Panel builders feed motor-protective breakers from flat copper busbars in switch cabinets. Wiring each breaker by hand takes time and leaves loose supply cables. They need a three-pole busbar adapter. It hangs on the bars with one push, carries the breaker and brings supply to its upper terminals, ready to connect. It is fitted and removed with the bars isolated, and must not come off without a tool.

The maker is a low-voltage switchgear firm. It has press, moulding, machining, sheet-metal, welding and assembly shops, and outside suppliers of castings, extrusions, springs, cable, fasteners, rubber and plating.

| Subject | Target or limit |
|---|---|
| Volume | 30,000 a year |
| Busbars (given) | three, at 60 mm centres; 5 or 10 mm thick; 12, 15, 20, 25 or 30 mm wide |
| Breaker (given) | 1.2 kg; clips on a 35 x 7.5 mm top-hat rail, IEC 60715; terminals at 18 mm pitch, 23 mm above the rail's centre, for bare conductors up to 4.5 mm across |
| Height setting of the breaker | at least 70 mm, in steps of 1.5 mm or finer |
| Rating | 690 V AC, 63 A, 6 kV impulse, 7.5 kA fault current |
| Insulation | clearance 5.5 mm, creepage 12.5 mm at least |
| Heat loss at 63 A | 8 W at most |
| Ambient | -25 to +55 °C, indoors; flame-retardant insulation |
| Size without the connections to the breaker | 60 wide, 225 high, 75 mm deep at most |
| Mass | 400 g at most |
| Push to fit | 150 N at most |
| Lift once locked | 1.5 mm at most |
| Release | 15 N at most; survives 100 N |
| Loads | 200 N forward pull at the breaker's mounting; 5 g shock |
| Neighbouring adapters (given) | joined by the maker's keys, in T-slots with a 3.2 mm neck and a 6.6 mm head |

The designer's answer:

## What the bars and the breaker demand

The bars vary in thickness and width, but their upper edges can be a common datum. I hang the adapter on those edges, so gravity seats it.

- **Shock along the bars' plane:** 1.2 kg x 5 x 9.81 = 59 N on the breaker's mounting. With 0.35 kg for the adapter, the lock sees 76 N upward.
- **Forward pull:** 200 N, which must pass from the rail through the housing to the hooks behind the bars.
- **Current:** 63 A continuously, and a fault peak of about 15 kA, taken as twice the 7.5 kA, that tries to throw the contacts open.

## Choices that set the layout

| Question | Chosen | Alternative, and why it loses |
|---|---|---|
| Contact force | Rigid copper strip with a coil spring behind the contact | The 10 x 2.5 mm strip as its own spring: deflected 0.8 mm, it gives 388 N on a 21 mm lever and 1.3 N on a 141 mm one |
| 5 and 10 mm bars | Removable 5 mm spacer on each hook | One spring for both: 5 mm less squeeze at 10.5 N/mm takes away 52.5 of 54 N |
| Lock | Stepped arm at each side | A single arm leaves the other side free to lift |
| Fine height steps | Holes 5 mm apart, with four staggered holes at each side of the rail | Holes 1.25 mm apart would run into each other, being 2 mm wide |
| Closing the housing | Eight snap hooks and three screws | Hooks alone would carry 3 x 54 = 162 N for years, warm, and creep |

Three lanes at 14 mm pitch stand side by side, within a 54 mm wide housing. Each lane has one contact, at the height of its bar.

## Gripping a bar between jaw and contact

Each foot has a jaw 10.4 mm behind the housing's back. At rest the contact stands 1.2 mm proud, which leaves 9.2 mm for a 10 mm bar. The contact therefore gives way by 0.8 mm.

The spring is 8 mm across, of 1.2 mm stainless wire, 16.8 mm long when free and 12.5 mm when fitted. Its force on the bar is (16.8 - 12.5 + 0.8) x 10.5 = 54 N. An error of 0.5 mm in the mouldings changes that by only 5 N.

The jaw's ramp rises 1.1 mm over 5.3 mm, or 12 degrees. With friction of 0.2, fitting takes about 3 x 54 x (tan 23° + 0.2) = 101 N.

A slit parts each contact into two fingers. A fault force grows with the square of the current, so two contact spots halve it. I estimate 33 N at 15 kA. A single spot would see 66 N, more than the spring gives.

The strip carries 63 / 25 = 2.5 A/mm² at full width, 3.2 in the two fingers and 3.6 beside its locating hole.

## Keeping the phases apart

Partitions 1.6 mm thick stand 10 mm above the copper, and ribs of the cover overlap the partitions by 6 mm. The tightest way I find starts at a contact spring: 2.2 + 1.6 + 10 + 1.2 = 15 mm. The cover's screws enter from the rear, between and below the bars, and end in blind bosses.

## Locking under any bar width

The latch rocks on two pins behind the bar's front face. It has a step for each width. The right step lies 1 mm below the bar and reaches 1.8 mm in under it. Steps in front of the pivot are drawn further in when the adapter lifts. Bar thickness doesn't matter, because the front face stays in place.

A screwdriver presses a button 5.2 mm, at 16.5 mm above the pivot. That turns the latch 18 degrees. At full stroke the spring gives 5.5 x 1.9 = 10.4 N on a 7 mm lever, so the button needs about 4.5 N before friction and preload. The preload isn't set yet, and must be: on 12 mm bars, which don't swing the latch in, it alone holds the step in place.

## A rail that moves, and leads that follow

The rail is moulded, so its only metal is one screw in a blind plastic hole. Ten lips run in grooves of the cover's two ribs and take the tilting moment. The screw takes the 59 N in shear.

The leads are 10 mm² stranded copper, welded to the strips. Their ends are compacted to 4 mm to enter the terminals. Cover and base squeeze each lead from 6.5 to 5.8 mm over 5 mm of length, to keep bending at the breaker from the weld; a bending test must show that it does.

## Pieces and how they are made

At 30,000 a year, moulds and a progressive die are justified.

| Piece | Material | Process, and what it asks |
|---|---|---|
| Base, cover | PA6-GF30 V0 | Injection moulds with two slides; 0.5 degree draft, cored feet, windows in front of the jaws, raised letters on the base's back |
| Rail | PA6-GF30 V0 | Mould with two slides; a window over each lip |
| Latch | PA6-GF30 V0 | Mould parted at the yoke; slides form steps and bores |
| Side clip | PA6 V0 | Mould with two slides; a thin leg that can bend |
| Tab, pins, pusher, spacers | PA6 V0 | Two-plate moulds; no undercuts |
| Contact strips, three lengths | Copper ETP, tinned | Stamped; inner bend radius 2 mm; weld tab left bare |
| Contact and latch springs | Stainless steel 304 | Coiled |
| Screws, 3 x 10 and 2.5 x 8 | Zinc-plated steel | Bought; pilot holes 0.8 of the diameter |
| Leads | 10 mm² copper, silicone insulation | Bought wire; cut, compacted, welded |

## Order of assembly

1. Put the pusher, latch spring and latch into the base from the rear, and snap in a pin from each side.
2. Lay in the strips with their leads already welded on.
3. Press the contact springs onto the cover. Raise the cover round the leads, press it home and drive its three screws.
4. Slide on the rail from below and drive its screw.
5. Press in the rounded tab, clip on the spacers, then the side clip.
6. Bend the leads down.

## Check against the brief

| Target | Verdict |
|---|---|
| Volume | Suits the chosen tooling; cost not worked out |
| Busbars | Sizes met: feet at 60 mm, both thicknesses, a latch step for all five widths. 5 mm bars need all three spacers, and the fire hazard if one is missing is still open, as told below |
| Breaker's rail | Missed inside, though the outside is right at 35 x 7.5 mm. The model's trough is still 20.5 mm wide, narrower than a steel rail's, so a device that reaches into it may not fit. Before release, the given breaker's foot must be measured, and the trough widened if the foot needs it; the webs must then be worked out anew, as thinner ones may cost strength at the 200 N pull |
| Terminals | Met as drawn: 4 mm tips for 4.5 mm openings, at 18 mm pitch, 22.9 mm above the rail's centre |
| Height setting | Rail met: 78.5 mm between stops, in steps of 1.25. Lead reach missed at the lowest setting: the lead leaves the clamp forward, so even round a tight bend of 10.6 mm radius it needs 4.5 + 16.7 + 91.1 = 112 mm to the terminal, and has 109 mm. The clamp also tilts it 12 degrees upward, which takes a few millimetres more, so it must be lengthened by some 10 mm. At the highest, it must bow over 28 mm, to be tested |
| Rating, 6 kV and 7.5 kA | To be tested |
| Clearance and creepage | About 15 mm on paper; to be tested |
| Heat loss | Estimated 0.5 milliohm a pole: 3 x 63² x 0.0005 = 6 W; to be tested |
| Ambient | V0 plastics chosen; warm creep to be tested |
| Size | Met: 54 x 200 x 68 mm, over the side clip's finger, within 60 x 225 x 75 |
| Mass | Met on paper: budget 347 g, estimate about 300 g with leads |
| Push to fit | About 101 N; to be tested |
| Lift once locked | On paper 1 mm of gap and about 0.2 mm of play at the pins, 1.2 of 1.5 mm; whether the rest covers the tolerances of mouldings and bars, and the latch's give under 76 N, is to be measured |
| Release | From the front it takes a tool, as the button sinks 5.2 mm in a window 4.3 mm wide. Whether a finger behind the housing can push the latch's bare arms in, between the bars, is to be tested; if so, they must be shielded. About 4.5 N plus preload and friction; to be tested, as is the 100 N push |
| 200 N pull, 5 g | To be tested |
| Joining keys | Met: two T-slots in each rear edge, neck 3.2 mm, head 6.6 mm |

Three further points remain. The fitter must remove or refit spacers to suit the bars. If they are left off, 5 mm bars stand loose in the 9.2 mm gaps though the latch locks, and the contacts can arc and start a fire. So raised letters on the base's back, beside the lowest foot, say "5 mm BARS USE ALL 3 SPACERS". Instructions, still to be written and packed with each adapter, must tell the fitter to push and pull it on the isolated bars: with no spacers it gives by 9.2 - 5 = 4.2 mm, and must come off. That still relies on the fitter, as a rigid foot that lets in 10 mm can't refuse 5 mm. The fire hazard therefore stays open: before release, the adapter needs a device that takes up the gap by itself, or keeps the latch from locking when a spacer is missing on a 5 mm bar. The leads must be lifted clear before the rail can move. In service, the whole adapter is exchanged.

design.py (build123d, millimetres) builds the pieces and their assembly, and ends with product, the parts list, where each made piece names the folder of its shop programs. Its other words: bodies: what moves as one, the first standing still; joins: how the copies of a body hold; joints: a tree, each at 0 in the pose drawn; after: joints that move first; holds_by: the pair that keeps a setting, or hand, or load; stops: copies that meet at the end of a range; followers: pushed along until they touch; springs: their two ends; order: each copy with the way it comes from, and how far; show: about six seconds of the product at work; stands: false if it is held, hung or bolted down; mounted: what a wall, door or bench holds; comes_out: pulls right out; slack: loose by nature, but captive; part_of: the larger machine; carries: the load of its use; yearly: how many are made in a year; spec: the ratings, loads, sizes and flows of such a product; turn: leaves its place by turning; tools: tool points with their payload; harnesses: wires and cables with their ends, holds and runs, cut to length.

FILE: design.py
"""Three-pole 63 A busbar adapter for a motor starter. y runs from the ribs' front toward the bars."""
from math import cos, degrees, radians, sin, tan

from build123d import *

CUT, SIDES = Mode.SUBTRACT, (-1, 1)
DRAFT, WALL, PLAY = 0.5, 2, 0.2

# Housing
LENGTH, HALF, DEPTH = 200, 27, 53
DECK, BACK = 8, 24.5  # the recessed front, and the face that lies on the bars
RIM, FLOOR, CEILING, SILL = DECK + WALL, BACK - WALL, LENGTH - WALL, 4.4
ROOM = 19.8  # half width of the room for the conductors
SEAM_Z, HEAD_Z, BROW_Z = 127, 165, (170, 177.5)
RIB_IN, RIB_OUT, RIB_X = 17, 23, 20
GROOVE_X, GROOVE_Y = 21.8, 5.8
PITCH, HOLES, PILOT_D, PILOT_DEPTH, SIDE_HOLE_D, SIDE_HOLE_Y = 5, 33, 2, 7.5, 1.4, 3
BLIND_HOLES = ((-9.5, 136.3), (-9.5, 126.3), (-5.5, 8.3), (5.5, 8.3))  # x, z
EJECTOR_X, EJECTOR_ZS, EJECTOR_D = 12, range(8, 164, 31), 4.5
NOTCH_PITCH, NOTCHES, FIRST_NOTCH = 6, 33, 4
KEYWAYS, KEY_NECK, KEY_HEAD, KEY_LENGTH = ((116, 2.5), (16, 5)), 3.2, 6.6, 9  # z and depth; for joining keys
SOCKETS, SOCKET_STEPS = ((18.5, 8), (18.5, 124)), ((5, 1.2), (2.2, 3))  # y, z; diameter, depth
HOOKS = ((24.1, 36, 10), (24.1, 78, 10), (24.1, 102, 12), (18.6, 193.8, 7))  # the cover's snaps: x, z, width
HOOK_T, HOOK_TIP, HOOK_LEAN, BARB = 1.6, 1.3, 0.8, 0.9

# Leads; their tips lie at the breaker's pole pitch
EXITS, EXIT_Z, EXIT_D, LEAD_D = (-13, 0, 13), 194.7, 8.2, 6.5
CLAMP_AT, CLAMP_ANGLE, CLAMP_GAP, CLAMP_HALF = Vector(0, 4.5, 193.6), 12, 5.8, 2.5  # each lead is clamped between cover and base
CLAMP_WAY = Vector(0, -1, 0).rotate(Axis.X, -CLAMP_ANGLE)
CLAMP_UP = CLAMP_WAY.rotate(Axis.X, -90)
TIPS, TIP_ANGLE, TIP_D, TIP_LENGTH = [(x, -10.6, 120.4) for x in (-18, 0, 18)], 42, 4, 9
LEAD_BOW = ((14, -10, 194), (16.5, -23, 187), (18.5, -31, 173), (19, -33, 157), (19, -29.5, 138.5), (18.5, -19, 126.5))

# 60 mm busbar system: flat bars 12 to 30 wide, 5 or 10 thick
BAR_PITCH, BAR_T, THIN_BAR_T, FIRST_BAR = 60, 10, 5, 166.5
LANE, PARTITION = 14, 1.6  # pitch of the conductors, and the wall between them
POLES = [((k - 1) * LANE, FIRST_BAR - k * BAR_PITCH) for k in range(3)]  # x, and the bar's upper edge
FOOT_HALF, FOOT_TOP, FOOT_TOE, FOOT_Y, HEEL_Y = 5.5, 14.5, -9.5, 50.5, 47.5
SHOULDER_HALF, SHOULDER_TOP, SHOULDER_Y = 7, 8, 27.5  # the root of a foot is widened beside the strip's ramp
BAR_PLAY, JAW_T, JAW_LAND, JAW_TIP, JAW_WINDOW, LEAD_IN, JAW_CHAMFER = 0.4, 2.5, -2.5, -8, -16, 1.5, 0.4
BAR_Y = BACK + BAR_PLAY
JAW_Y = BAR_Y + BAR_T

# Raised letters on the base's back, between two bars; their strokes join the keys of a number pad, with 7 at the upper left
MARK, MARK_AT, MARK_H, MARK_T = ("5 mm BARS", "USE ALL", "3 SPACERS"), (4.8, BACK, 58), 0.3, 0.4
LETTER_W, LETTER_H, LETTER_PITCH, ROW_PITCH = 1.8, 3.2, 2.7, 4.6
LETTERS = {" ": "", "3": "7931 46", "5": "974631", "m": "1463 52", "A": "1793 46", "B": "1785 4631", "C": "9713", "E": "9713 46",
           "L": "713", "P": "17964", "R": "1785 463", "S": "974631", "U": "7139"}

# Contact strips and their springs
STRIP_W, STRIP_T, BEND_R, CORNER = 10, 2.5, 2, 1
CONTACT_DROP, CONTACT_HALF, PROUD, RAMP, LIFT = 6, 5.1, 1.2, 38, 1.5
SLIT_W = 2  # parts each contact into two fingers, which halves the force that a fault current lifts it with
CONTACTS = [(x, 0, z - CONTACT_DROP) for x, z in POLES]
PEG_Z, PEG_D, TAIL_Z = 14.5, 3, -17  # from the middle of the contact
ROCK_Z, TAB_Z, TAB_ANGLE, TAB_LENGTH = 181.5, 183, 48, 8  # a strip rocks about the root of its weld tab
TILTS = [(PROUD - BAR_PLAY) / (ROCK_Z - z) for _, _, z in CONTACTS]  # slope of each contact at rest; it lies flat on its bar
COIL_D, COIL_WIRE, COIL_LENGTH, COIL_GRIP = 8, 1.2, 12.5, 0.1
COIL_SEATS = [(x, BACK + PROUD - STRIP_T - tilt * COIL_D / 2 - COIL_LENGTH, z) for (x, _, z), tilt in zip(CONTACTS, TILTS)]

# A screw in each lane, below its strip and between the bars, ties the cover down against the contact springs
TIE_D, TIE_LENGTH, TIE_DROP, TIE_SEAT, BOSS_D = 3, 10, 32.5, 21, 6.6
TIES = [(x, TIE_SEAT, z - TIE_DROP) for x, _, z in CONTACTS]

# Latch and its release
PIVOT_Y, PIVOT_Z, PIVOT_D, NECK_D = 30.5, 177, 6.5, 5.2
SLOT_IN, SLOT_OUT, SLOT_FLOOR, CHEEK_X = 21.1, 25.4, 11.5, LANE - FOOT_HALF
LATCH_X, LATCH_T, SWING, ARM_Z = (SLOT_IN + SLOT_OUT) / 2, 3.6, 18, 193.5
STEPS = ((12, 0), (15, 4.4), (20, 8.2), (25, 11.5), (30, 14.3))  # bar width, and how far that bar holds the latch swung in
STEP_GAP, STEP_BITE = 1, 1.8  # below the bar, and in under it; the swing takes up to 0.4 of the gap
YOKE_Y, YOKE_T, YOKE_Z = 35.5, 3, (185, 196)  # joins the latch's two arms above the first foot
WINDOW_Z, SHELF_Y, PUSHER_FACE, PUSHER_END, STROKE = 190, 16, 0.4, 26, 5.2
SPRING_Z, SPRING_LENGTH, SPRING_D, SPRING_WIRE, SPRING_PEG = 171.3, YOKE_Y - BACK, 5, 0.6, 3.5
SPRING_SEAT, SPRING_END = (LANE, BACK, SPRING_Z), (LANE, YOKE_Y, SPRING_Z)

# Top-hat rail 35 x 7.5, outside to IEC 60715, with thicker webs than a steel one; z from its middle
RAIL_Z, RAIL_W, RAIL_H, HAT_W, LIP_T = 97.5, 35, 7.5, 27, 1
PLATE_T, TROUGH_W, TROUGH_Y, LEG_IN, LEG_END = 2.5, 20.5, -4.3, 15, -39
RAIL_HOLES = (5, -2.5, -21.25, -28.75)  # staggered for steps of 1.25
COUNTERBORE, SCREW_SEAT = 6, -1.2
RAIL_WINDOWS = ((10, 16), (2.5, 8.5), (-16, -10), (-23.5, -17.5), (-36.3, -26.3))
RAIL_POCKETS = (((24, 25.6), (1.8, 10)), ((17, 25.6), (8.8, 10)), ((17, 21.7), (-10, -6.4)), ((17, 25.6), (-10, -8.6)))
SCREW_AT = (RIB_X, SCREW_SEAT, RAIL_Z + RAIL_HOLES[0])

# Side clip and rounded tab
CLIP_Z, CLIP_H, CLIP_IN, CLIP_OUT, CLIP_LEG, CLIP_FACE, GRIP_Y, GRIP_PITCH = 22.5, 15, 14.9, 26.4, 25.3, -5, 6.5, 4.5
BLADE_Z, BLADE_HALF, BLADE_OUT, BLADE_IN, BLADE_END, BLADE_CROWN, BLADE_GRIP = 15, 8, -26.6, -25.2, 2.1, 0.2, 0.1


def pull(sketch, way, mode=Mode.ADD, angle=DRAFT):
    """Extrudes a sketch by the vector way, with draft."""
    plane = Plane(sketch.faces()[0].center(), z_dir=way)
    with BuildPart() as prism:
        extrude(sketch, Vector(way).length, dir=plane.z_dir)
        if angle:
            draft(prism.faces().filter_by(plane, reverse=True), plane, angle)
    add(prism.part, mode=mode)


def block(xs, zs, y0, y1, mode=Mode.ADD, angle=DRAFT):
    """A pad or pocket that spans xs and zs at y0 and narrows toward y1."""
    with BuildSketch(Plane.XZ.offset(-y0)) as outline:
        with Locations((sum(xs) / 2, sum(zs) / 2)):
            Rectangle(abs(xs[1] - xs[0]), abs(zs[1] - zs[0]))
    pull(outline.sketch, (0, y1 - y0, 0), mode, angle)


def pair(xs, zs, y0, y1, mode=Mode.ADD):
    """The same block on the right and on the left."""
    for side in SIDES:
        block([side * x for x in xs], zs, y0, y1, mode)


def profile(points, x0, x1, mode=Mode.ADD, angle=0):
    """An outline of (y, z) points, extruded from x0 to x1."""
    with BuildSketch(Plane.YZ.offset(x0)) as outline:
        Polygon(*points, align=None)
    pull(outline.sketch, (x1 - x0, 0, 0), mode, angle)


def pins(places, way, d, mode=Mode.ADD, taper=0):
    """Round pegs or holes from each place, along the vector way."""
    with BuildSketch(*[Plane(place, z_dir=way) for place in places]) as circles:
        Circle(d / 2)
    extrude(circles.sketch, Vector(way).length, taper=taper, mode=mode)


def mark(rows, place):
    """Raised lettering on a rear face, read from the rear."""
    with BuildSketch(Plane(place, x_dir=(-1, 0, 0), z_dir=(0, 1, 0))) as lettering:
        for row, text in enumerate(rows):
            for column, letter in enumerate(text):
                for line in LETTERS[letter].split():
                    keys = [((int(key) - 1) % 3, (int(key) - 1) // 3) for key in line]
                    for (u0, v0), (u1, v1) in zip(keys, keys[1:]):
                        with Locations((column * LETTER_PITCH + (u0 + u1) * LETTER_W / 4, (v0 + v1) * LETTER_H / 4 - row * ROW_PITCH)):
                            Rectangle(abs(u1 - u0) * LETTER_W / 2 + MARK_T, abs(v1 - v0) * LETTER_H / 2 + MARK_T)
    extrude(lettering.sketch, MARK_H, dir=Vector(0, 1, 0))


def keyways(z, deep, rear):
    """A T-slot in each rear edge, for the key that joins a neighbour. Its undercut"""
    for width, length, out in ((KEY_HEAD, WALL, 1), (KEY_NECK, KEY_LENGTH, 1), (KEY_HEAD, KEY_LENGTH, -deep / 2)):
        pair((HALF - deep, HALF + out), (z - width / 2, z + width / 2), rear, rear - length, CUT)


def side_holes(side, mode=Mode.ADD):
    """The base's sockets for side modules, and the bearing of a latch pin."""
    for d, deep in SOCKET_STEPS:
        pins([(side * HALF, y, z) for y, z in SOCKETS], (-side * deep, 0, 0), d, mode)
    for d, deep in ((PIVOT_D, WALL), (NECK_D, HALF - CHEEK_X)):
        pins([(side * HALF, PIVOT_Y, PIVOT_Z)], (-side * deep, 0, 0), d, mode)


def tie_recesses(mode=Mode.ADD):
    """Room for the heads of the cover's screws."""
    pins(TIES, (0, BACK - TIE_SEAT, 0), 2 * TIE_D + PLAY, mode, taper=-1)


def lead_in(face, tip):
    """Corners (y, z) of a jaw's mouth: a shallow ramp squeezes the contact spring, and a chamfer finds the bar."""
    return [(face, JAW_LAND), (face + LEAD_IN - JAW_CHAMFER, tip + JAW_CHAMFER), (face + LEAD_IN, tip)]


def jaw_room(y, mode=Mode.ADD):
    """The contact window of a foot, with the room for the bar and the spacer's tongue behind it."""
    block((-FOOT_HALF, FOOT_HALF), (JAW_WINDOW, 0), FLOOR, y, mode)
    block((-FOOT_HALF, FOOT_HALF), (JAW_WINDOW, JAW_TIP), FLOOR, HEEL_Y, mode)


def make_base():
    slot_end, shelf = SEAM_Z + 1.7, WINDOW_Z - 1.7
    with BuildPart() as base:
        block((-HALF, HALF), (0, LENGTH), FLOOR, 0)
        block((-HALF, HALF), (0, LENGTH), FLOOR, DEPTH)
        # Seat of the cover, and the corner posts of the head
        profile([(0, 0), (RIM, 0), (RIM, SEAM_Z), (DECK, SEAM_Z), (DECK, HEAD_Z), (0, HEAD_Z + 0.2)], -HALF, HALF, CUT)
        for side in SIDES:
            profile([(0, HEAD_Z), (DECK, HEAD_Z), (0, HEAD_Z + DECK)], side * 24.8, side * HALF, CUT)
            profile([(0, HEAD_Z), (3, HEAD_Z), (0, HEAD_Z + 3)], side * 23.3, side * HALF, CUT)
        block((-RIB_OUT - 0.3, RIB_OUT + 0.3), (SEAM_Z - 1, HEAD_Z), DECK, RIM, CUT)
        profile([(BACK, 6.6), (26.5, 6.5), (26.5, 4.2), (DEPTH, 3.9), (DEPTH, 196.4), (45, 196.2),
                 (44, FIRST_BAR + 0.5), (BACK, FIRST_BAR + PLAY)], -HALF, HALF, CUT)
        block((-SLOT_OUT, SLOT_OUT), (2.4, CEILING), BACK, DEPTH, CUT, -DRAFT)
        block((-HALF + 0.1, HALF - 0.1), (119.5, 121.2), BACK, 29.7)
        # Conductor channels and coring
        block((-ROOM, ROOM), (SILL, CEILING), 0, FLOOR, CUT)
        pair((SLOT_IN, SLOT_OUT), (21, 111), RIM, FLOOR, CUT)
        pair((SLOT_IN, SLOT_OUT), (2.5, 125.5), RIM, RIM + 4, CUT)
        for zs in ((2.5, 11), (112.5, 125.5)):
            pair((SLOT_IN, RIB_OUT), zs, RIM, FLOOR, CUT)
        pair(((LANE - PARTITION) / 2, (LANE + PARTITION) / 2), (SILL - 0.5, CEILING + 1), FLOOR, WALL + PLAY)
        block((-LANE, LANE), (0, BROW_Z[1] + 3), 0, RIM, CUT)
        for x, z in BLIND_HOLES:  # room for the cover's bosses
            block((x - 4, x + 4), (z - 4, z + 3), RIM, RIM + 3.3, CUT)
        pair((STRIP_W / 2 + PLAY, LANE - STRIP_W / 2 - PLAY), (171, 177), FLOOR, FLOOR - 4)
        pins([(x, FLOOR, z + PEG_Z) for x, _, z in CONTACTS], (0, -4.5, 0), PEG_D - 0.3, taper=3)
        pins([(x, 0, EXIT_Z) for x in EXITS], (0, WALL, 0), EXIT_D, CUT, taper=28)
        for x in EXITS:  # ribs that the leads are clamped against
            rear, front = (CLAMP_AT + CLAMP_UP * CLAMP_GAP / 2 + CLAMP_WAY * side * CLAMP_HALF for side in SIDES)
            with BuildPart():
                block((x - 1.4, x + 1.4), (EXIT_Z, CEILING + 1), FLOOR, 0)
                profile([(rear.Y, rear.Z), (front.Y, front.Z), (0, CEILING + 1), (FLOOR, CEILING + 1), (FLOOR, rear.Z - PLAY)], x - 2, x + 2, Mode.INTERSECT)
        # Hook feet over the contact windows
        with Locations([(x, 0, z) for x, z in POLES]):
            block((-FOOT_HALF, FOOT_HALF), (FOOT_TOE, FOOT_TOP), FLOOR, FOOT_Y)
            block((-SHOULDER_HALF, SHOULDER_HALF), (0, SHOULDER_TOP), FLOOR, SHOULDER_Y)
            jaw_room(JAW_Y, CUT)
            profile([*lead_in(JAW_Y, JAW_TIP - PLAY), (JAW_Y, JAW_TIP - PLAY)], -FOOT_HALF, FOOT_HALF, CUT)
            block((-STRIP_W / 2 - PLAY, STRIP_W / 2 + PLAY), (-1, 4), FLOOR, BACK + 0.9, CUT)
            block((WALL - FOOT_HALF, FOOT_HALF - WALL), (FOOT_TOE - 1, FOOT_TOP - WALL), FOOT_Y, JAW_Y + JAW_T, CUT)
            block((WALL - FOOT_HALF, FOOT_HALF - WALL), (WALL, FOOT_TOP - WALL), FOOT_Y, BACK + 2.3, CUT)
        # Sunk seats for the cover's screws, and catches for its hooks
        pins([(x, FLOOR, z) for x, _, z in TIES], (0, TIE_SEAT - WALL - FLOOR, 0), 9.2, taper=DRAFT)
        tie_recesses(CUT)
        pins(TIES, (0, -WALL, 0), TIE_D + 0.4, CUT)
        for x, z, width in HOOKS:
            zs, inner = (z - width / 2 - 0.3, z + width / 2 + 0.3), x - HOOK_T - BARB
            pair((inner - 1.2, x + WALL), (zs[0] - 1.2, zs[1] + 1.2), FLOOR, FLOOR - WALL)
            pair((inner, x + 0.1), zs, FLOOR - WALL, FLOOR, CUT)
            pair((inner, x + BARB + 0.3), zs, BACK, FLOOR, CUT)
        # A latch slot on each side, open to the rear, with its release window in the head
        pair((SLOT_IN, SLOT_OUT), (slot_end, CEILING), BACK, SHELF_Y, CUT)
        for zs, y in (((slot_end, shelf), SLOT_FLOOR), ((HEAD_Z + DECK, shelf), WALL), ((WINDOW_Z - PLAY, CEILING), 0)):
            pair((SLOT_IN, SLOT_OUT), zs, BACK, y, CUT)
        pair((SLOT_IN, RIB_OUT + 0.5), (HEAD_Z + 2.5, shelf), BACK, WALL, CUT)
        # Cheeks for the latch pins; the first foot is the left pair, and the spring stands between the right pair
        pair((ROOM, SLOT_IN), (FIRST_BAR + PLAY, CEILING + 1), BACK, YOKE_Y - 0.5)
        pair((LANE + FOOT_HALF - WALL, SLOT_IN), (FIRST_BAR + PLAY, PIVOT_Z + 5), BACK, YOKE_Y - 0.5)
        block((CHEEK_X, CHEEK_X + WALL), (FIRST_BAR + PLAY, PIVOT_Z + 5), BACK, YOKE_Y - 0.5)
        block((CHEEK_X, SLOT_IN), (FIRST_BAR + PLAY, FIRST_BAR + 1.4), BACK, PIVOT_Y)
        pins([SPRING_SEAT], (0, 4, 0), SPRING_PEG, taper=8)
        # Notches and sockets that join neighbours and side modules
        for z, deep in KEYWAYS:
            keyways(z, deep, BACK)
        for side in SIDES:
            side_holes(side, CUT)
            profile([(BACK, 160), (BACK - 0.7, 157), (BACK - 0.7, 151), (BACK, 146)], side * LATCH_X, side * HALF, CUT)
        with Locations([(side * HALF, RIM + 2, FIRST_NOTCH + NOTCH_PITCH * k) for side in SIDES for k in range(NOTCHES)]):
            Box(0.8, 4, 3.6, mode=CUT)
        # T-slots for an extension
        pair((6, 12.3), (1.4, 3.2), RIM, FLOOR, CUT)
        pair((7.5, 10.8), (-1, 2), RIM, FLOOR, CUT)
        block((-4.6, 4.6), (-1, 2), RIM, FLOOR, CUT)
        mark(MARK, MARK_AT)  # 5 mm bars stand loose without the spacers
    return base.part


def trough(width, z, top, y0, y1, mode=Mode.ADD, angle=DRAFT):
    """A U-shaped pad or pocket, round below z, that narrows from y0 toward y1."""
    with BuildSketch(Plane.XZ.offset(-y0)) as outline:
        with Locations((0, z)):
            Circle(width / 2)
            Rectangle(width, top - z, align=(Align.CENTER, Align.MIN))
        split(bisect_by=Plane.XZ.offset(-top))
    pull(outline.sketch, (0, y1 - y0, 0), mode, angle)


def make_cover():
    top, neck, rib_end = CEILING - 0.4, ROOM - 0.4, HEAD_Z - 0.3
    hollow = HOOKS[-1][0] - HOOK_T
    with BuildPart() as cover:
        block((-neck, neck), (0.1, top), RIM, 0)
        block((-RIB_OUT, RIB_OUT), (0.1, rib_end), RIM, 0)
        block((-HALF + 0.1, HALF - 0.1), (0.1, SEAM_Z - 0.4), RIM, DECK)
        # Recessed front between the ribs, under a sloping brow
        with BuildPart(mode=CUT):
            block((-RIB_IN, RIB_IN), (-1, LENGTH), DECK, 0, angle=-DRAFT)
            profile([(DECK, BROW_Z[0]), (DECK, LENGTH + 1), (0, LENGTH + 1), (0, BROW_Z[1])], -HALF, HALF, CUT)
        # Hollow head
        with BuildPart(mode=CUT):
            block((-hollow, hollow), (BROW_Z[0], LENGTH), RIM, WALL)
            profile([(RIM, BROW_Z[0] + 1), (WALL, BROW_Z[1] + 1), (WALL, BROW_Z[0]), (RIM, BROW_Z[0])], -HALF, HALF, CUT)
        # The leads are laid into troughs that are open upward; a ramp in each presses its lead on the base's rib
        mouth = CLAMP_AT.Y + CLAMP_HALF + 1
        with Locations([(x, 0, 0) for x in EXITS]):
            trough(LEAD_D + 3.2, CLAMP_AT.Z - 0.4, top - 0.2, WALL, mouth)
            trough(LEAD_D + 0.1, EXIT_Z - PLAY, LENGTH, RIM, 0, CUT)
            trough(LEAD_D + 1.3, CLAMP_AT.Z, LENGTH, mouth, mouth - 1.2, CUT, 30)
        for x in EXITS:
            pins([CLAMP_AT + (x, 0, 0) + CLAMP_UP * (LEAD_D - PLAY - CLAMP_GAP) / 2 - CLAMP_WAY * 5], CLAMP_WAY * 8, LEAD_D - PLAY, CUT)
        pins([(x, 0, EXIT_Z) for x in EXITS], (0, WALL, 0), EXIT_D, CUT, taper=28)
        # Ribs: a groove for the rail's lips, screw holes in front, accessory holes outside
        holes = [(side * RIB_X, 0, PITCH * (k + 0.5)) for side in SIDES for k in range(HOLES)]
        pins(holes, (0, PILOT_DEPTH, 0), PILOT_D, CUT)
        pins(holes, (0, 1.2, 0), 2.9, CUT, taper=25)
        for side in SIDES:
            profile([(GROOVE_Y, 0), (DECK, 0), (DECK, HEAD_Z), (GROOVE_Y, HEAD_Z)], side * GROOVE_X, side * HALF, CUT, -DRAFT)
            holes = [(side * RIB_OUT, SIDE_HOLE_Y, PITCH * k) for k in range(1, HOLES)]
            pins(holes, (-side * 0.5, 0, 0), 2.8, CUT)
            pins(holes, (-side * 3.5, 0, 0), SIDE_HOLE_D, CUT)
        with BuildSketch(Plane.XZ):
            Polygon((-RIB_OUT, 0), (1.8 - RIB_OUT, 0), (-RIB_OUT, 1.8), align=None)
        extrude(amount=-GROOVE_Y, mode=CUT)
        # Blind holes and notches for accessories
        pins([(x, RIM, z) for x, z in BLIND_HOLES], (0, 3, 0), 5.2, taper=1)
        pins([(x, DECK, z) for x, z in BLIND_HOLES], (0, 3.8, 0), 2.6, CUT, taper=1)
        pair((6.3, 12.8), (-1, 3.3), DECK, RIM, CUT)
        block((-7, 7), (-1, 2), DECK, RIM, CUT)
        pins([(side * EJECTOR_X, DECK, z) for side in SIDES for z in EJECTOR_ZS], (0, 0.1, 0), EJECTOR_D, CUT)  # pin marks
        # Ribs that stiffen the deck and overlap the partitions, and bosses for the screws
        pair((LANE / 2 - 2.2, LANE / 2 - 0.9), (14, BROW_Z[0]), RIM, RIM + 6)
        with Locations([(0, 0, 15 + 25 * k) for k in range(7)]):
            block((1.5 - LANE / 2, LANE / 2 - 1.5), (0, 1.2), RIM, RIM + 3)
        bosses = [(x, RIM, z) for x, _, z in TIES]
        pins(bosses, (0, TIE_SEAT - WALL - RIM, 0), BOSS_D, taper=DRAFT)
        pins(bosses, (0, TIE_SEAT - WALL - RIM, 0), 0.8 * TIE_D, CUT, taper=-DRAFT)
        # Flat spring seats with pegs that grip the end coil, hold-downs and lift stops
        for x, y, z in COIL_SEATS:
            bore = COIL_D - 2 * COIL_WIRE
            block((x - 5.2, x + 5.2), (z - 5.2, z + 5.2), RIM, y)
            pins([(x, y, z)], (0, 1.5, 0), bore + COIL_GRIP)
            pins([(x, y + 1.5, z)], (0, 3.5, 0), bore + COIL_GRIP, taper=8)
            pins([(x, y + 5, z)], (0, RIM - y - 5, 0), 2.8, CUT, taper=1)
            block((x - 4, x + 4), (ROCK_Z - 2.2, ROCK_Z), WALL, FLOOR - STRIP_T - 0.3)
            stop = z + TAIL_Z + 1
            block((x - 5.2, x + 5.2), (stop, stop + 1.4), RIM, FLOOR - STRIP_T - LIFT * (ROCK_Z - stop) / (ROCK_Z - z))
        # Snap hooks; the thick root stands under the barb, so that a pull hardly bends them
        catch, tip = FLOOR + 0.1, BACK - 0.1
        outline = ((HOOK_LEAN, RIM), (0, FLOOR - WALL), (0, catch), (BARB, catch), (BARB - 0.05, catch + 0.4), (-0.1, tip), (-HOOK_TIP, tip), (-HOOK_T, RIM))
        for x, z, width in HOOKS:
            with BuildSketch(Plane.XY.offset(z)):
                Polygon(*[(x + u, y) for u, y in outline], align=None)
                mirror(about=Plane.YZ)
            extrude(amount=width / 2, both=True)
    return cover.part


def rail_windows(side, mode=Mode.ADD):
    for z0, z1 in RAIL_WINDOWS:
        profile([(-PLAY, z0), (GROOVE_Y + 0.3, z0), (GROOVE_Y + 0.3, z1), (-PLAY, z1)], side * HALF, side * GROOVE_X, mode, DRAFT)


def make_rail():
    front, edge, skirt, rear = -PLATE_T - RAIL_H, RAIL_W / 2, RIB_OUT + PLAY, DECK - PLAY
    with BuildPart() as rail:
        with BuildSketch(Plane.XZ.offset(PLATE_T)) as plate:
            with Locations((0, (edge + LEG_END) / 2)):
                Rectangle(2 * HALF, edge - LEG_END)
            with Locations((0, LEG_END)):
                Rectangle(2 * LEG_IN, -2 * (edge + LEG_END), mode=CUT)
            fillet(plate.vertices().group_by(Axis.Y)[0], 2)
        pull(plate.sketch, (0, PLATE_T + rear, 0))
        with BuildSketch(Plane.XZ.offset(PLATE_T)) as hat:
            RectangleRounded(2 * HALF, RAIL_W, 0.8)
        pull(hat.sketch, (0, -RAIL_H, 0))
        block((-HALF - 1, HALF + 1), (-TROUGH_W / 2, TROUGH_W / 2), front, TROUGH_Y, CUT)
        fillet(rail.edges().filter_by(Axis.X).group_by(Axis.Y)[0].filter_by_position(Axis.Z, -HAT_W / 2, HAT_W / 2), 1)
        # Skirts outside the ribs; a lip under each window runs in the rib's groove
        block((-skirt, skirt), (LEG_END - 1, edge + 1), rear, 0, CUT)
        for zs in RAIL_WINDOWS:
            pair((GROOVE_X + PLAY, skirt + 1), (zs[0] + 0.3, zs[1] - 0.3), GROOVE_Y, rear)
        for side in SIDES:
            rail_windows(side, CUT)
            for up in SIDES:
                groove = [(front + LIP_T, edge + 1), (front + LIP_T, HAT_W / 2 + 0.4), (front + 2, HAT_W / 2 - 0.3),
                          (-PLATE_T, HAT_W / 2 - 0.3), (-PLATE_T, edge + 1)]
                profile([(y, up * z) for y, z in groove], side * HALF, 0, CUT, DRAFT)
                # The lip's back has only the draft that its tolerance of 0.04 allows
                back, root = front + LIP_T - 0.04, HAT_W / 2 + 0.5
                profile([(back, up * root), (back, up * (edge + 1)), (front + 2, up * (edge + 1)), (front + 2, up * root)], side * HALF, 0, CUT, 0.15)
        keyways(-3, KEYWAYS[0][1], rear)
        block((-LEG_IN, LEG_IN), (-11, 11), 0, -2, CUT)  # coring
        # Screw holes, and the coring round their bosses
        holes = [(side * RIB_X, z) for side in SIDES for z in RAIL_HOLES]
        pins([(x, 0, z) for x, z in holes], (0, TROUGH_Y, 0), 3, CUT)
        pins([(x, SCREW_SEAT, z) for x, z in holes], (0, TROUGH_Y - SCREW_SEAT, 0), COUNTERBORE, CUT)
        for xs, zs in RAIL_POCKETS:
            pair(xs, zs, TROUGH_Y, TROUGH_Y + 3, CUT)
        pins([(0, TROUGH_Y, 0)], (0, 0.4, 0), 18, CUT)
        for x in (-17, 0, 17):  # crush ribs keep the breaker from sliding
            profile([(front, 12), (front - 0.1, 12.5), (front, 16)], x - 0.3, x + 0.3)
    return rail.part


def make_side_clip():
    """Device stop astride the rib: three pegs stand in the holes, and the outer leg snaps into the groove."""
    with BuildPart() as clip:
        for y in (CLIP_FACE, DECK - 0.1):
            block((CLIP_IN, CLIP_OUT), (-CLIP_H / 2, CLIP_H / 2), GRIP_Y, y)
        # Inner leg under a sloping flank, seat on the rib, barb and pegs
        with BuildSketch():
            Polygon((RIB_IN, 0), (RIB_OUT - 0.8, 0), (RIB_OUT - 0.8, GRIP_Y), (RIB_OUT + 0.2, DECK), (RIB_IN - 0.1, DECK), align=None)
            Polygon((CLIP_IN, 0), (CLIP_IN, CLIP_FACE), (RIB_IN + 1, CLIP_FACE), align=None)
        extrude(amount=CLIP_H, both=True, mode=CUT)
        with BuildSketch():
            Polygon((CLIP_IN, 0), (CLIP_IN, CLIP_FACE), (RIB_IN + 1.4, CLIP_FACE), align=None)
        extrude(amount=CLIP_H / 2 - 1.5, both=True, mode=CUT)
        with BuildSketch(Plane((GROOVE_X, GROOVE_Y + 0.1, 0)), mode=Mode.PRIVATE) as channel:
            Rectangle(CLIP_LEG - GROOVE_X, 7.7, align=(Align.MIN, Align.MAX))
        for up in SIDES:
            pull(channel.sketch, (0, 0, up * CLIP_H / 2), CUT, -DRAFT)
        pins([(RIB_X, 0, k * PITCH) for k in (-1, 0, 1)], (0, 6, 0), PILOT_D - 0.1, taper=DRAFT)
        # Finger between the front pockets, and grip ribs
        for xs, zs in (((20.4, 24.8), (-5.9, 5.9)), ((24, 25.3), (-1.5, 1.5))):
            block(xs, zs, CLIP_FACE, CLIP_FACE + WALL, CUT)
        block((RIB_X, 24), (-1.5, 1.5), CLIP_FACE + WALL, CLIP_FACE, angle=0)
        block((21.4, 24), (-1.5, 1.5), CLIP_FACE, CLIP_FACE - 10, angle=2)
        fillet(clip.edges().group_by(Axis.Y)[0], 0.5)
        with Locations([(0, 0, k * GRIP_PITCH) for k in (-1, 0, 1)]):
            block((CLIP_LEG + 0.3, HALF), (-1.4, 1.4), GRIP_Y, -2, angle=4)
    return clip.part


def make_rounded_tab():
    """Fin plugged into the side of the left rib; it is levered off to let the rail pass."""
    half, rear = BLADE_HALF - 1, DECK - 0.1
    with BuildPart() as tab:
        with BuildSketch(Plane.YZ.offset(BLADE_IN)) as blade:
            with BuildLine():
                arc = ThreePointArc((BLADE_END, -BLADE_HALF), (BLADE_CROWN, 0), (BLADE_END, BLADE_HALF))
                Polyline(arc @ 1, (rear, BLADE_HALF), (rear, -BLADE_HALF), arc @ 0)
            make_face()
        pull(blade.sketch, (BLADE_OUT - BLADE_IN, 0, 0))
        # A pad on the rib, a lip in its groove, and three pegs tight in its side holes
        for front, x in ((BLADE_END - PLAY, -RIB_OUT), (GROOVE_Y + 0.1, -GROOVE_X - PLAY)):
            profile([(front, -half), (rear, -half), (rear, half), (front, half)], BLADE_IN, x, angle=DRAFT)
        for x, length, taper in ((-RIB_OUT, 2.7, 0), (2.7 - RIB_OUT, 0.5, 25)):
            pins([(x, SIDE_HOLE_Y, k * PITCH) for k in (-1, 0, 1)], (length, 0, 0), SIDE_HOLE_D + BLADE_GRIP, taper=taper)
    return tab.part


def between_arms(mode=Mode.ADD):
    """The room between the latch's arms, drafted both ways from the yoke's front."""
    for y in (0, DEPTH):
        block((LATCH_T / 2 - LATCH_X, LATCH_X - LATCH_T / 2), (0, 2 * LENGTH), YOKE_Y, y, mode, -DRAFT)


def make_latch():
    """Rocker with a stepped arm at each side, so that the adapter can neither lift nor twist. The left arm"""
    pivot, inner, rear = Vector(PIVOT_Y, PIVOT_Z), LATCH_X - LATCH_T / 2, YOKE_Y + YOKE_T
    # Each step lies level under its own bar, in front of the pivot: a lift draws it in
    stairs = [pivot + (Vector(y, FIRST_BAR - width - STEP_GAP) - pivot).rotate(Axis.Z, swung)
              for width, swung in STEPS for y in (BAR_Y - PLAY, BAR_Y + STEP_BITE)]
    with BuildPart() as latch:
        with BuildSketch(Plane.YZ.offset(inner)) as outline:
            Polygon((24.2, 167), (24.2, 158), *stairs, (38, 130.8), (30, 129.6), (25.8, 130), (17.5, 158), (15, 173), (26.7, 181),
                    (28, 190), (27, ARM_Z), (29.8, ARM_Z), (rear, YOKE_Z[1] - 0.5), (rear, YOKE_Z[0] - 1), (35.5, 178), (32, 172), align=None)
        pull(outline.sketch, (LATCH_T, 0, 0))
        pins([(inner, PIVOT_Y, PIVOT_Z)], (LATCH_T, 0, 0), 11, taper=DRAFT)  # hub and release arm
        pins([(inner, PUSHER_END + 2, ARM_Z)], (LATCH_T, 0, 0), 4, taper=DRAFT)
        pins([(inner, PIVOT_Y, PIVOT_Z)], (LATCH_T, 0, 0), PIVOT_D, CUT)
        profile([(28.6, 142), (27.4, 131.4), (35.8, 131.8)], inner + LATCH_T, LATCH_X, CUT, DRAFT)
        mirror(about=Plane.YZ)
        between_arms(CUT)
        # Yoke, with a finger that the spring presses on
        block((-LATCH_X, LATCH_X), YOKE_Z, YOKE_Y, rear)
        block((LANE - SPRING_D / 2 - 0.3, LANE + SPRING_D / 2 + 0.3), (SPRING_Z - SPRING_D / 2, YOKE_Z[0] + 1), YOKE_Y, rear)
        pins([SPRING_END], (0, -2, 0), SPRING_PEG, taper=15)
    return latch.part


def make_latch_pin():
    """Pivot pin, unsplit under the latch; the split end snaps behind the inner cheek"""
    tip = CHEEK_X - PLAY - 2
    with BuildPart() as pin:
        pins([(SLOT_IN, 0, 0)], (HALF - SLOT_IN - 0.3, 0, 0), PIVOT_D - PLAY)
        chamfer(pin.faces().sort_by(Axis.X)[0].edges(), 0.5)
        pins([(tip, 0, 0)], (LATCH_X - tip, 0, 0), NECK_D - PLAY)
        with BuildPart():
            pins([(CHEEK_X - PLAY, 0, 0)], (-2, 0, 0), NECK_D + 1, taper=20)
            Box(2 * HALF, 3, 10, mode=Mode.INTERSECT)
        for way in SIDES:
            block((tip - 1, SLOT_IN - 1.5), (-1.2, 1.2), 0, way * 4, CUT, -1)
            block((SLOT_IN + 1, SLOT_OUT - 0.4), (-1.2, 1.2), way, way * 4, CUT, -1)  # coring
    return pin.part


def make_pusher():
    """Release button with a slot for a screwdriver."""
    xs, low, high = (-LATCH_T / 2, LATCH_T / 2), WINDOW_Z + 0.1, CEILING - 0.3
    with BuildPart() as pusher:
        block(xs, (low, high), SHELF_Y, PUSHER_FACE)
        block(xs, (low, high), SHELF_Y, PUSHER_END)
        block(xs, (low - 1.6, high), SHELF_Y, SHELF_Y + 3)  # lug behind the shelf
        block((-0.6, 0.6), (low + 0.8, high - 0.8), PUSHER_FACE, 3, CUT)
    return pusher.part


def make_spacer():
    """Clips over the jaw of a foot for 5 mm bars. For 10 mm bars its lever is pressed down, which lifts the barb. Shim and prong"""
    face, under, prong, catch = JAW_Y - BAR_T + THIN_BAR_T, JAW_TIP - 0.25, JAW_Y + JAW_T + 0.1, WALL + 0.4
    with BuildPart() as spacer:
        for side in SIDES:
            profile([(face, -0.4), *lead_in(face, FOOT_TOE), (HEEL_Y - PLAY, FOOT_TOE),
                     (HEEL_Y - PLAY, under), (JAW_Y, under), (JAW_Y, -0.4)], 0, side * (FOOT_HALF - 0.1), angle=DRAFT)
            profile([(prong, under - 0.5), (prong + 1.3, under - 0.5), (prong + 1.3, catch + 0.4), (FOOT_Y - 1, catch + 0.4), (FOOT_Y - 1, catch + 2),
                     (prong + 0.3, catch + 2), (prong - 0.8, catch + 0.4), (prong - 0.8, catch), (prong, catch)], 0, side * 3.1, angle=DRAFT)
            profile([(face + 1.7, -2), (face + 1.7, -6.5), (JAW_Y - 1.7, -6.5), (JAW_Y - 1.7, -2)], side * FOOT_HALF, side * 0.8, CUT, DRAFT)
    return spacer.part


def strip_line(pole):
    """Corners (y, z) of a contact strip's middle line: tail, contact, riser, weld tab."""
    y, step, top = FLOOR - STRIP_T / 2, WALL + PROUD, TAB_Z - POLES[pole][1] + CONTACT_DROP
    foot, lean = CONTACT_HALF + step / tan(radians(RAMP)), CONTACT_HALF * TILTS[pole]
    return [(y, TAIL_Z), (y, -foot), (y + step + lean, -CONTACT_HALF), (y + step - lean, CONTACT_HALF), (y, foot), (y, top),
            (y - TAB_LENGTH * sin(radians(TAB_ANGLE)), top + TAB_LENGTH * cos(radians(TAB_ANGLE)))]


def make_contact_strip(pole):
    corners = strip_line(pole)
    with BuildPart() as strip:
        with BuildSketch(Plane.YZ):
            with BuildLine():
                FilletPolyline(*corners, radius=BEND_R + STRIP_T / 2)
            trace(line_width=STRIP_T)
        extrude(amount=STRIP_W / 2, both=True)
        ends = [strip.faces().sort_by_distance((0, *corners[k]))[0] for k in (0, -1)]
        chamfer([edge for end in ends for edge in end.edges().filter_by(Axis.X, reverse=True)], CORNER)
        pins([(0, FLOOR, PEG_Z)], (0, -STRIP_T, 0), PEG_D, CUT)
        block((-SLIT_W / 2, SLIT_W / 2), (TAIL_Z - 1, PEG_Z), 0, DEPTH, CUT, angle=0)
    return strip.part


def coil(d, wire, length):
    with BuildPart() as spring:
        with BuildSketch():
            Circle(d / 2)
            Circle(d / 2 - wire, mode=CUT)
        extrude(amount=length)
    return spring.part


def make_contact_spring():
    """Stands right behind its contact, and presses it on the bar with about 55 N"""
    return coil(COIL_D, COIL_WIRE, COIL_LENGTH)


def make_latch_spring():
    return coil(SPRING_D, SPRING_WIRE, SPRING_LENGTH)


def make_lead_tip():
    with BuildPart() as tip:
        Cylinder(TIP_D / 2, TIP_LENGTH, align=(Align.CENTER, Align.CENTER, Align.MAX))
    return tip.part


def make_screw(d, length):
    """Pan-head screw for plastics."""
    with BuildPart() as screw:
        with BuildSketch(Plane.XZ):
            Polygon((0, -length), (0.1 * d, -length), (d / 2, 0.8 * d - length), (d / 2, 0), (0.95 * d, 0), (0.95 * d, 0.48 * d),
                    (0.65 * d, 0.82 * d), (0, 0.82 * d), align=None)
        revolve(axis=Axis.Z)
        with BuildSketch(Plane.XY.offset(0.4 * d)):
            Rectangle(2 * d, 0.5)
            Rectangle(0.6, d)
        extrude(amount=d, mode=CUT)
    return screw.part


def make_rail_screw():
    return make_screw(2.5, 8)


def make_cover_screw():
    return make_screw(TIE_D, TIE_LENGTH)


if __name__ == "__main__":
    spacer, spring, tip, pin, screw = make_spacer(), make_contact_spring(), make_lead_tip(), make_latch_pin(), make_cover_screw()
    assembly = Compound(children=[
        Location((0, 0, 0)) * make_base(),  # Base-1
        Location((0, 0, 0)) * make_cover(),  # Cover-1
        Location((0, 0, RAIL_Z)) * make_rail(),  # Rail-1
        Location(SCREW_AT, (90, 0, -35)) * make_rail_screw(),  # Rail screw-1
        Location((0, 0, CLIP_Z)) * make_side_clip(),  # Side clip-1
        Location((0, 0, BLADE_Z)) * make_rounded_tab(),  # Rounded tab-1
        Location((0, 0, 0)) * make_latch(),  # Latch-1
        *[Location((0, PIVOT_Y, PIVOT_Z), (0, 0, turn)) * pin for turn in (0, 180)],  # Latch pin
        Location(SPRING_SEAT, (-90, 0, 0)) * make_latch_spring(),  # Latch spring-1
        Location((LATCH_X, 0, 0)) * make_pusher(),  # Pusher-1
        Location(CONTACTS[0]) * make_contact_strip(0),  # Contact strip L1-1
        Location(CONTACTS[1]) * make_contact_strip(1),  # Contact strip L2-1
        Location(CONTACTS[2]) * make_contact_strip(2),  # Contact strip L3-1
        *[Location(seat, (-90, 0, 0)) * spring for seat in COIL_SEATS],  # Contact spring
        *[Location(seat, (-90, 0, 0)) * screw for seat in TIES],  # Cover screw
        *[Location((x, 0, z)) * spacer for x, z in POLES],  # Spacer
        *[Location(place, (TIP_ANGLE, 0, 0)) * tip for place in TIPS],  # Lead tip
    ])

GREY, DARK = "#c9cbc8 plastic", "#55525c plastic"
STRIPS = [f"Contact strip L{n}-1" for n in (1, 2, 3)]
RAIL_RANGE = [CLIP_Z + CLIP_H / 2 - RAIL_Z - LEG_END, HEAD_Z - RAIL_Z - RAIL_W / 2]
SCREW_OUT, LEAD_LIFT, LEAD_CLEAR = 5400, 5, 8
TIP_OUT = [0, -sin(radians(TIP_ANGLE)), cos(radians(TIP_ANGLE))]
LEADS_OUT = {f"lead {n}.slide": LEAD_LIFT for n in (1, 2, 3)}
RAIL_FREE = {"rail screw": SCREW_OUT, **{f"lead {n}.turn": LEAD_CLEAR for n in (1, 2, 3)}}
ROCK = [degrees(LIFT / (ROCK_Z - z)) for _, _, z in CONTACTS]
ON_BARS = {f"contact {k + 1}": degrees(tilt) for k, tilt in enumerate(TILTS)}
COILS, COVER_SCREWS = ([f"{name}-{n}" for n in (1, 2, 3)] for name in ("Contact spring", "Cover screw"))


def lead(pole):
    """One 10 mm2 lead: welded on its strip's tab, clamped in the head, bent down to the breaker's terminals."""
    z, (tab_y, tab_z), way = CONTACTS[pole][2], strip_line(pole)[-1], pole - 1
    s, c = sin(radians(TAB_ANGLE)), cos(radians(TAB_ANGLE))
    bow = [[way * x, y, height] for x, y, height in LEAD_BOW]
    return {"name": f"Lead L{pole + 1}", "after": STRIPS[pole],  # lap-welded at the bench, and laid in with its strip
            "ends": {"joint": {"on": STRIPS[pole], "by": "weld", "at": [EXITS[pole], tab_y, z + tab_z], "out": [0, -s, c]},
                     "tip": {"on": f"Lead tip-{pole + 1}", "by": "weld", "at": TIPS[pole], "out": TIP_OUT}},
            "holds": {"grip": {"by": "Cover-1", "at": CLAMP_AT + (EXITS[pole], 0, 0), "along": CLAMP_WAY, "after": "@front"}},
            "runs": [["joint", 10.5, "grip", 109, *bow, "tip"]],
            "wires": [[f"L{pole + 1}", "joint.1", "tip.1", "10 mm2 silicone black", 63]]}


product = {
    "name": "Busbar adapter for a motor starter, 63 A",
    "yearly": 30000,
    "pieces": {
        "Base": {"folder": "base", "material": "PA6-GF30 V0", "finish": GREY},
        "Cover": {"folder": "cover", "material": "PA6-GF30 V0", "finish": GREY},
        "Rail": {"folder": "rail", "material": "PA6-GF30 V0", "finish": "#3a3435 plastic"},
        "Rail screw": {"bought": "TAPPING 2.5x8", "finish": "zinc steel"},
        "Cover screw": {"bought": f"TAPPING {TIE_D}x{TIE_LENGTH}", "finish": "zinc steel"},
        "Side clip": {"folder": "side_clip", "material": "PA6 V0", "finish": DARK},
        "Rounded tab": {"folder": "rounded_tab", "material": "PA6 V0", "finish": DARK},
        "Latch": {"folder": "latch", "material": "PA6-GF30 V0", "finish": DARK},
        "Latch pin": {"folder": "latch_pin", "material": "PA6 V0", "finish": DARK},
        "Latch spring": {"folder": "latch_spring", "material": "stainless steel 304", "finish": "stainless steel"},
        "Pusher": {"folder": "pusher", "material": "PA6 V0", "finish": DARK},
        "Spacer": {"folder": "spacer", "material": "PA6 V0", "finish": DARK},
        **{f"Contact strip L{n}": {"folder": f"contact_strip_l{n}", "material": "copper ETP", "finish": "tin"} for n in (1, 2, 3)},
        # No part of its own: the end of the bought wire, compacted before the lead is fitted
        "Lead tip": {"bought": "stranded copper 10 mm2, bared end of the lead", "material": "copper", "finish": "copper", "grams": 0.7},
        "Contact spring": {"folder": "contact_spring", "material": "stainless steel 304", "finish": "stainless steel"},
    },
    "bodies": {"housing": ["Base-1"], "pusher": ["Pusher-1"], "latch": ["Latch-1"], "rail": ["Rail-1"], "screw": ["Rail screw-1"],
               **{f"contact {k + 1}": [STRIPS[k]] for k in range(3)}, **{f"lead {n}": [f"Lead tip-{n}"] for n in (1, 2, 3)}},
    "joins": [["Cover-1", "Base-1", "snap"], ["Side clip-1", "Cover-1", "snap"], ["Rounded tab-1", "Cover-1", "press"],
              *[[f"Latch pin-{n}", "Base-1", "snap"] for n in (1, 2)], *[[f"Spacer-{n}", "Base-1", "snap"] for n in (1, 2, 3)],
              *[[copy, "Cover-1", "press"] for copy in COILS]],
    "joints": [
        {"name": "release", "type": "slide", "on": "housing", "moves": "pusher", "at": [LATCH_X, DECK, WINDOW_Z + 4], "axis": [0, 1, 0], "range": [0, STROKE]},
        {"name": "latch", "type": "hinge", "on": "housing", "moves": "latch", "at": [LATCH_X, PIVOT_Y, PIVOT_Z], "axis": [-1, 0, 0], "range": [0, SWING]},
        {"name": "rail screw", "type": "screw", "on": "housing", "moves": "screw", "at": SCREW_AT, "axis": [0, -1, 0], "pitch": 1.125,
         "range": [0, SCREW_OUT], "comes_out": True},
        # Set in steps of 1.25: the screw goes into whichever holes line up, and holds in shear. The side clip can be moved too
        {"name": "rail", "type": "slide", "on": "housing", "moves": "rail", "at": [0, 0, RAIL_Z], "axis": [0, 0, 1],
         "range": RAIL_RANGE, "after": LEADS_OUT | RAIL_FREE, "holds_by": ["Rail-1", "Cover-1"]},
        # A strip has no pin: it rocks between the channel's floor and a rib of the cover
        *[{"name": f"contact {k + 1}", "type": "hinge", "on": "housing", "moves": f"contact {k + 1}", "at": [x, FLOOR, ROCK_Z],
           "axis": [-1, 0, 0], "range": [0, ROCK[k]]} for k, (x, _) in enumerate(POLES)],
        # The stiff leads are bent by hand in any direction, and stay so until the breaker's terminals take them
        *[{"name": f"lead {k + 1}", "type": "turn-slide", "on": "housing", "moves": f"lead {k + 1}", "at": [x, 10, 220], "axis": TIP_OUT,
           "about": [-1, 0, 0], "range": {"slide": [0, LEAD_LIFT], "turn": [0, TIP_ANGLE]}, "slack": True} for k, x in enumerate(EXITS)]],
    "stops": [{"joint": "release", "at": 0, "between": ["Pusher-1", "Base-1"]}, {"joint": "latch", "at": SWING, "between": ["Latch-1", "Base-1"]},
              *[{"joint": "rail", "at": at, "between": ["Rail-1", other]} for at, other in zip(RAIL_RANGE, ("Side clip-1", "Base-1"))],
              *[{"joint": f"contact {k + 1}", "at": at, "between": [STRIPS[k], other]} for k in range(3) for at, other in ((0, "Base-1"), (ROCK[k], "Cover-1"))]],
    "followers": [{"joint": "latch", "between": ["Latch-1", "Pusher-1"], "toward": -1}],
    "springs": [{"copy": "Latch spring-1", "from": ["housing", SPRING_SEAT], "to": ["latch", SPRING_END]},
                *[{"copy": COILS[k], "from": ["housing", [x, y, z]], "to": [f"contact {k + 1}", [x, y + COIL_LENGTH, z]]}
                  for k, (x, y, z) in enumerate(COIL_SEATS)]],
    "harnesses": [lead(k) for k in range(3)],
    "order": [{"put": ["Base-1"]},
              {"put": ["Pusher-1", "Latch spring-1"], "from": [0, 1, 0], "travel": 60},
              {"put": ["Latch-1"], "from": [0, 1, 0], "travel": 60},
              {"put": ["Latch pin-1"], "from": [1, 0, 0], "travel": 25},
              {"put": ["Latch pin-2"], "from": [-1, 0, 0], "travel": 25},
              {"put": STRIPS, "from": [0, -1, 0], "travel": 30},
              {"group": "front", "steps": [{"put": ["Cover-1"]}, {"put": COILS, "from": [0, 1, 0], "travel": 20}]},
              {"put": ["@front"], "path": [[0, -30, 0], [0, 0, -10]]},  # up round the leads, then home
              {"put": COVER_SCREWS, "from": [0, 1, 0], "travel": 45},
              {"put": ["Rail-1"], "from": [0, 0, -1], "travel": 120},
              {"put": ["Rail screw-1"], "from": [0, -1, 0], "travel": 20},
              {"put": ["Rounded tab-1"], "from": [-1, 0, 0], "travel": 10},
              {"put": ["Spacer-1", "Spacer-2", "Spacer-3"], "path": [[0, 0, -15], [0, 30, 0]]},
              {"put": ["Side clip-1"], "from": [0, -1, 0], "travel": 15},
              # The tips came through the exits on their leads, and are only bent down here
              {"put": ["Lead tip-1", "Lead tip-2", "Lead tip-3"], "from": [0, -1, 1], "travel": 15}],
    "show": [{"move": {"release": STROKE}, "seconds": 0.7},
             {"move": ON_BARS, "seconds": 0.4},
             {"move": {"release": 0}, "seconds": 0.5},
             {"move": LEADS_OUT, "seconds": 0.3},
             {"move": RAIL_FREE, "seconds": 1},
             {"move": {"rail": -25}, "seconds": 0.7},
             {"move": {"rail": 20}, "seconds": 0.9},
             {"move": {"rail": 0}, "seconds": 0.5},
             {"move": dict.fromkeys(RAIL_FREE, 0), "seconds": 1},
             {"move": dict.fromkeys(LEADS_OUT, 0), "seconds": 0.3}],
    "carries": [{"on": ["Rail-1"], "newtons": 60}],  # a 1.2 kg breaker at 5 g; the screw takes it in shear
    "stands": False, "mounted": ["Base-1"], "part_of": "60 mm busbar system",
    "spec": {"mates": [["Rail-1", "DIN rail", [0, -PLATE_T - RAIL_H, RAIL_Z], [0, -1, 0]], ["Base-1", "bars 12 to 30 x 5 or 10 at 60 centres"]],
             "swap": {"pull": [0, 0, 1], "grip": "Base-1", "release": "release", "live": False, "tools": True},
             "volts": 690, "amps": 63, "hz": 50, "ka": 7.5, "bil_kv": 6, "watts_lost": 6.9, "size": [2 * HALF, None, LENGTH], "grams": 347,
             "work": [{"drive": "release", "by": "hand", "out": "latch", "travel": 17.5}],
             "loads": [{"on": "Rail-1", "newtons": 200, "way": [0, -1, 0]}, {"joint": "release", "newtons": 100}]},
}
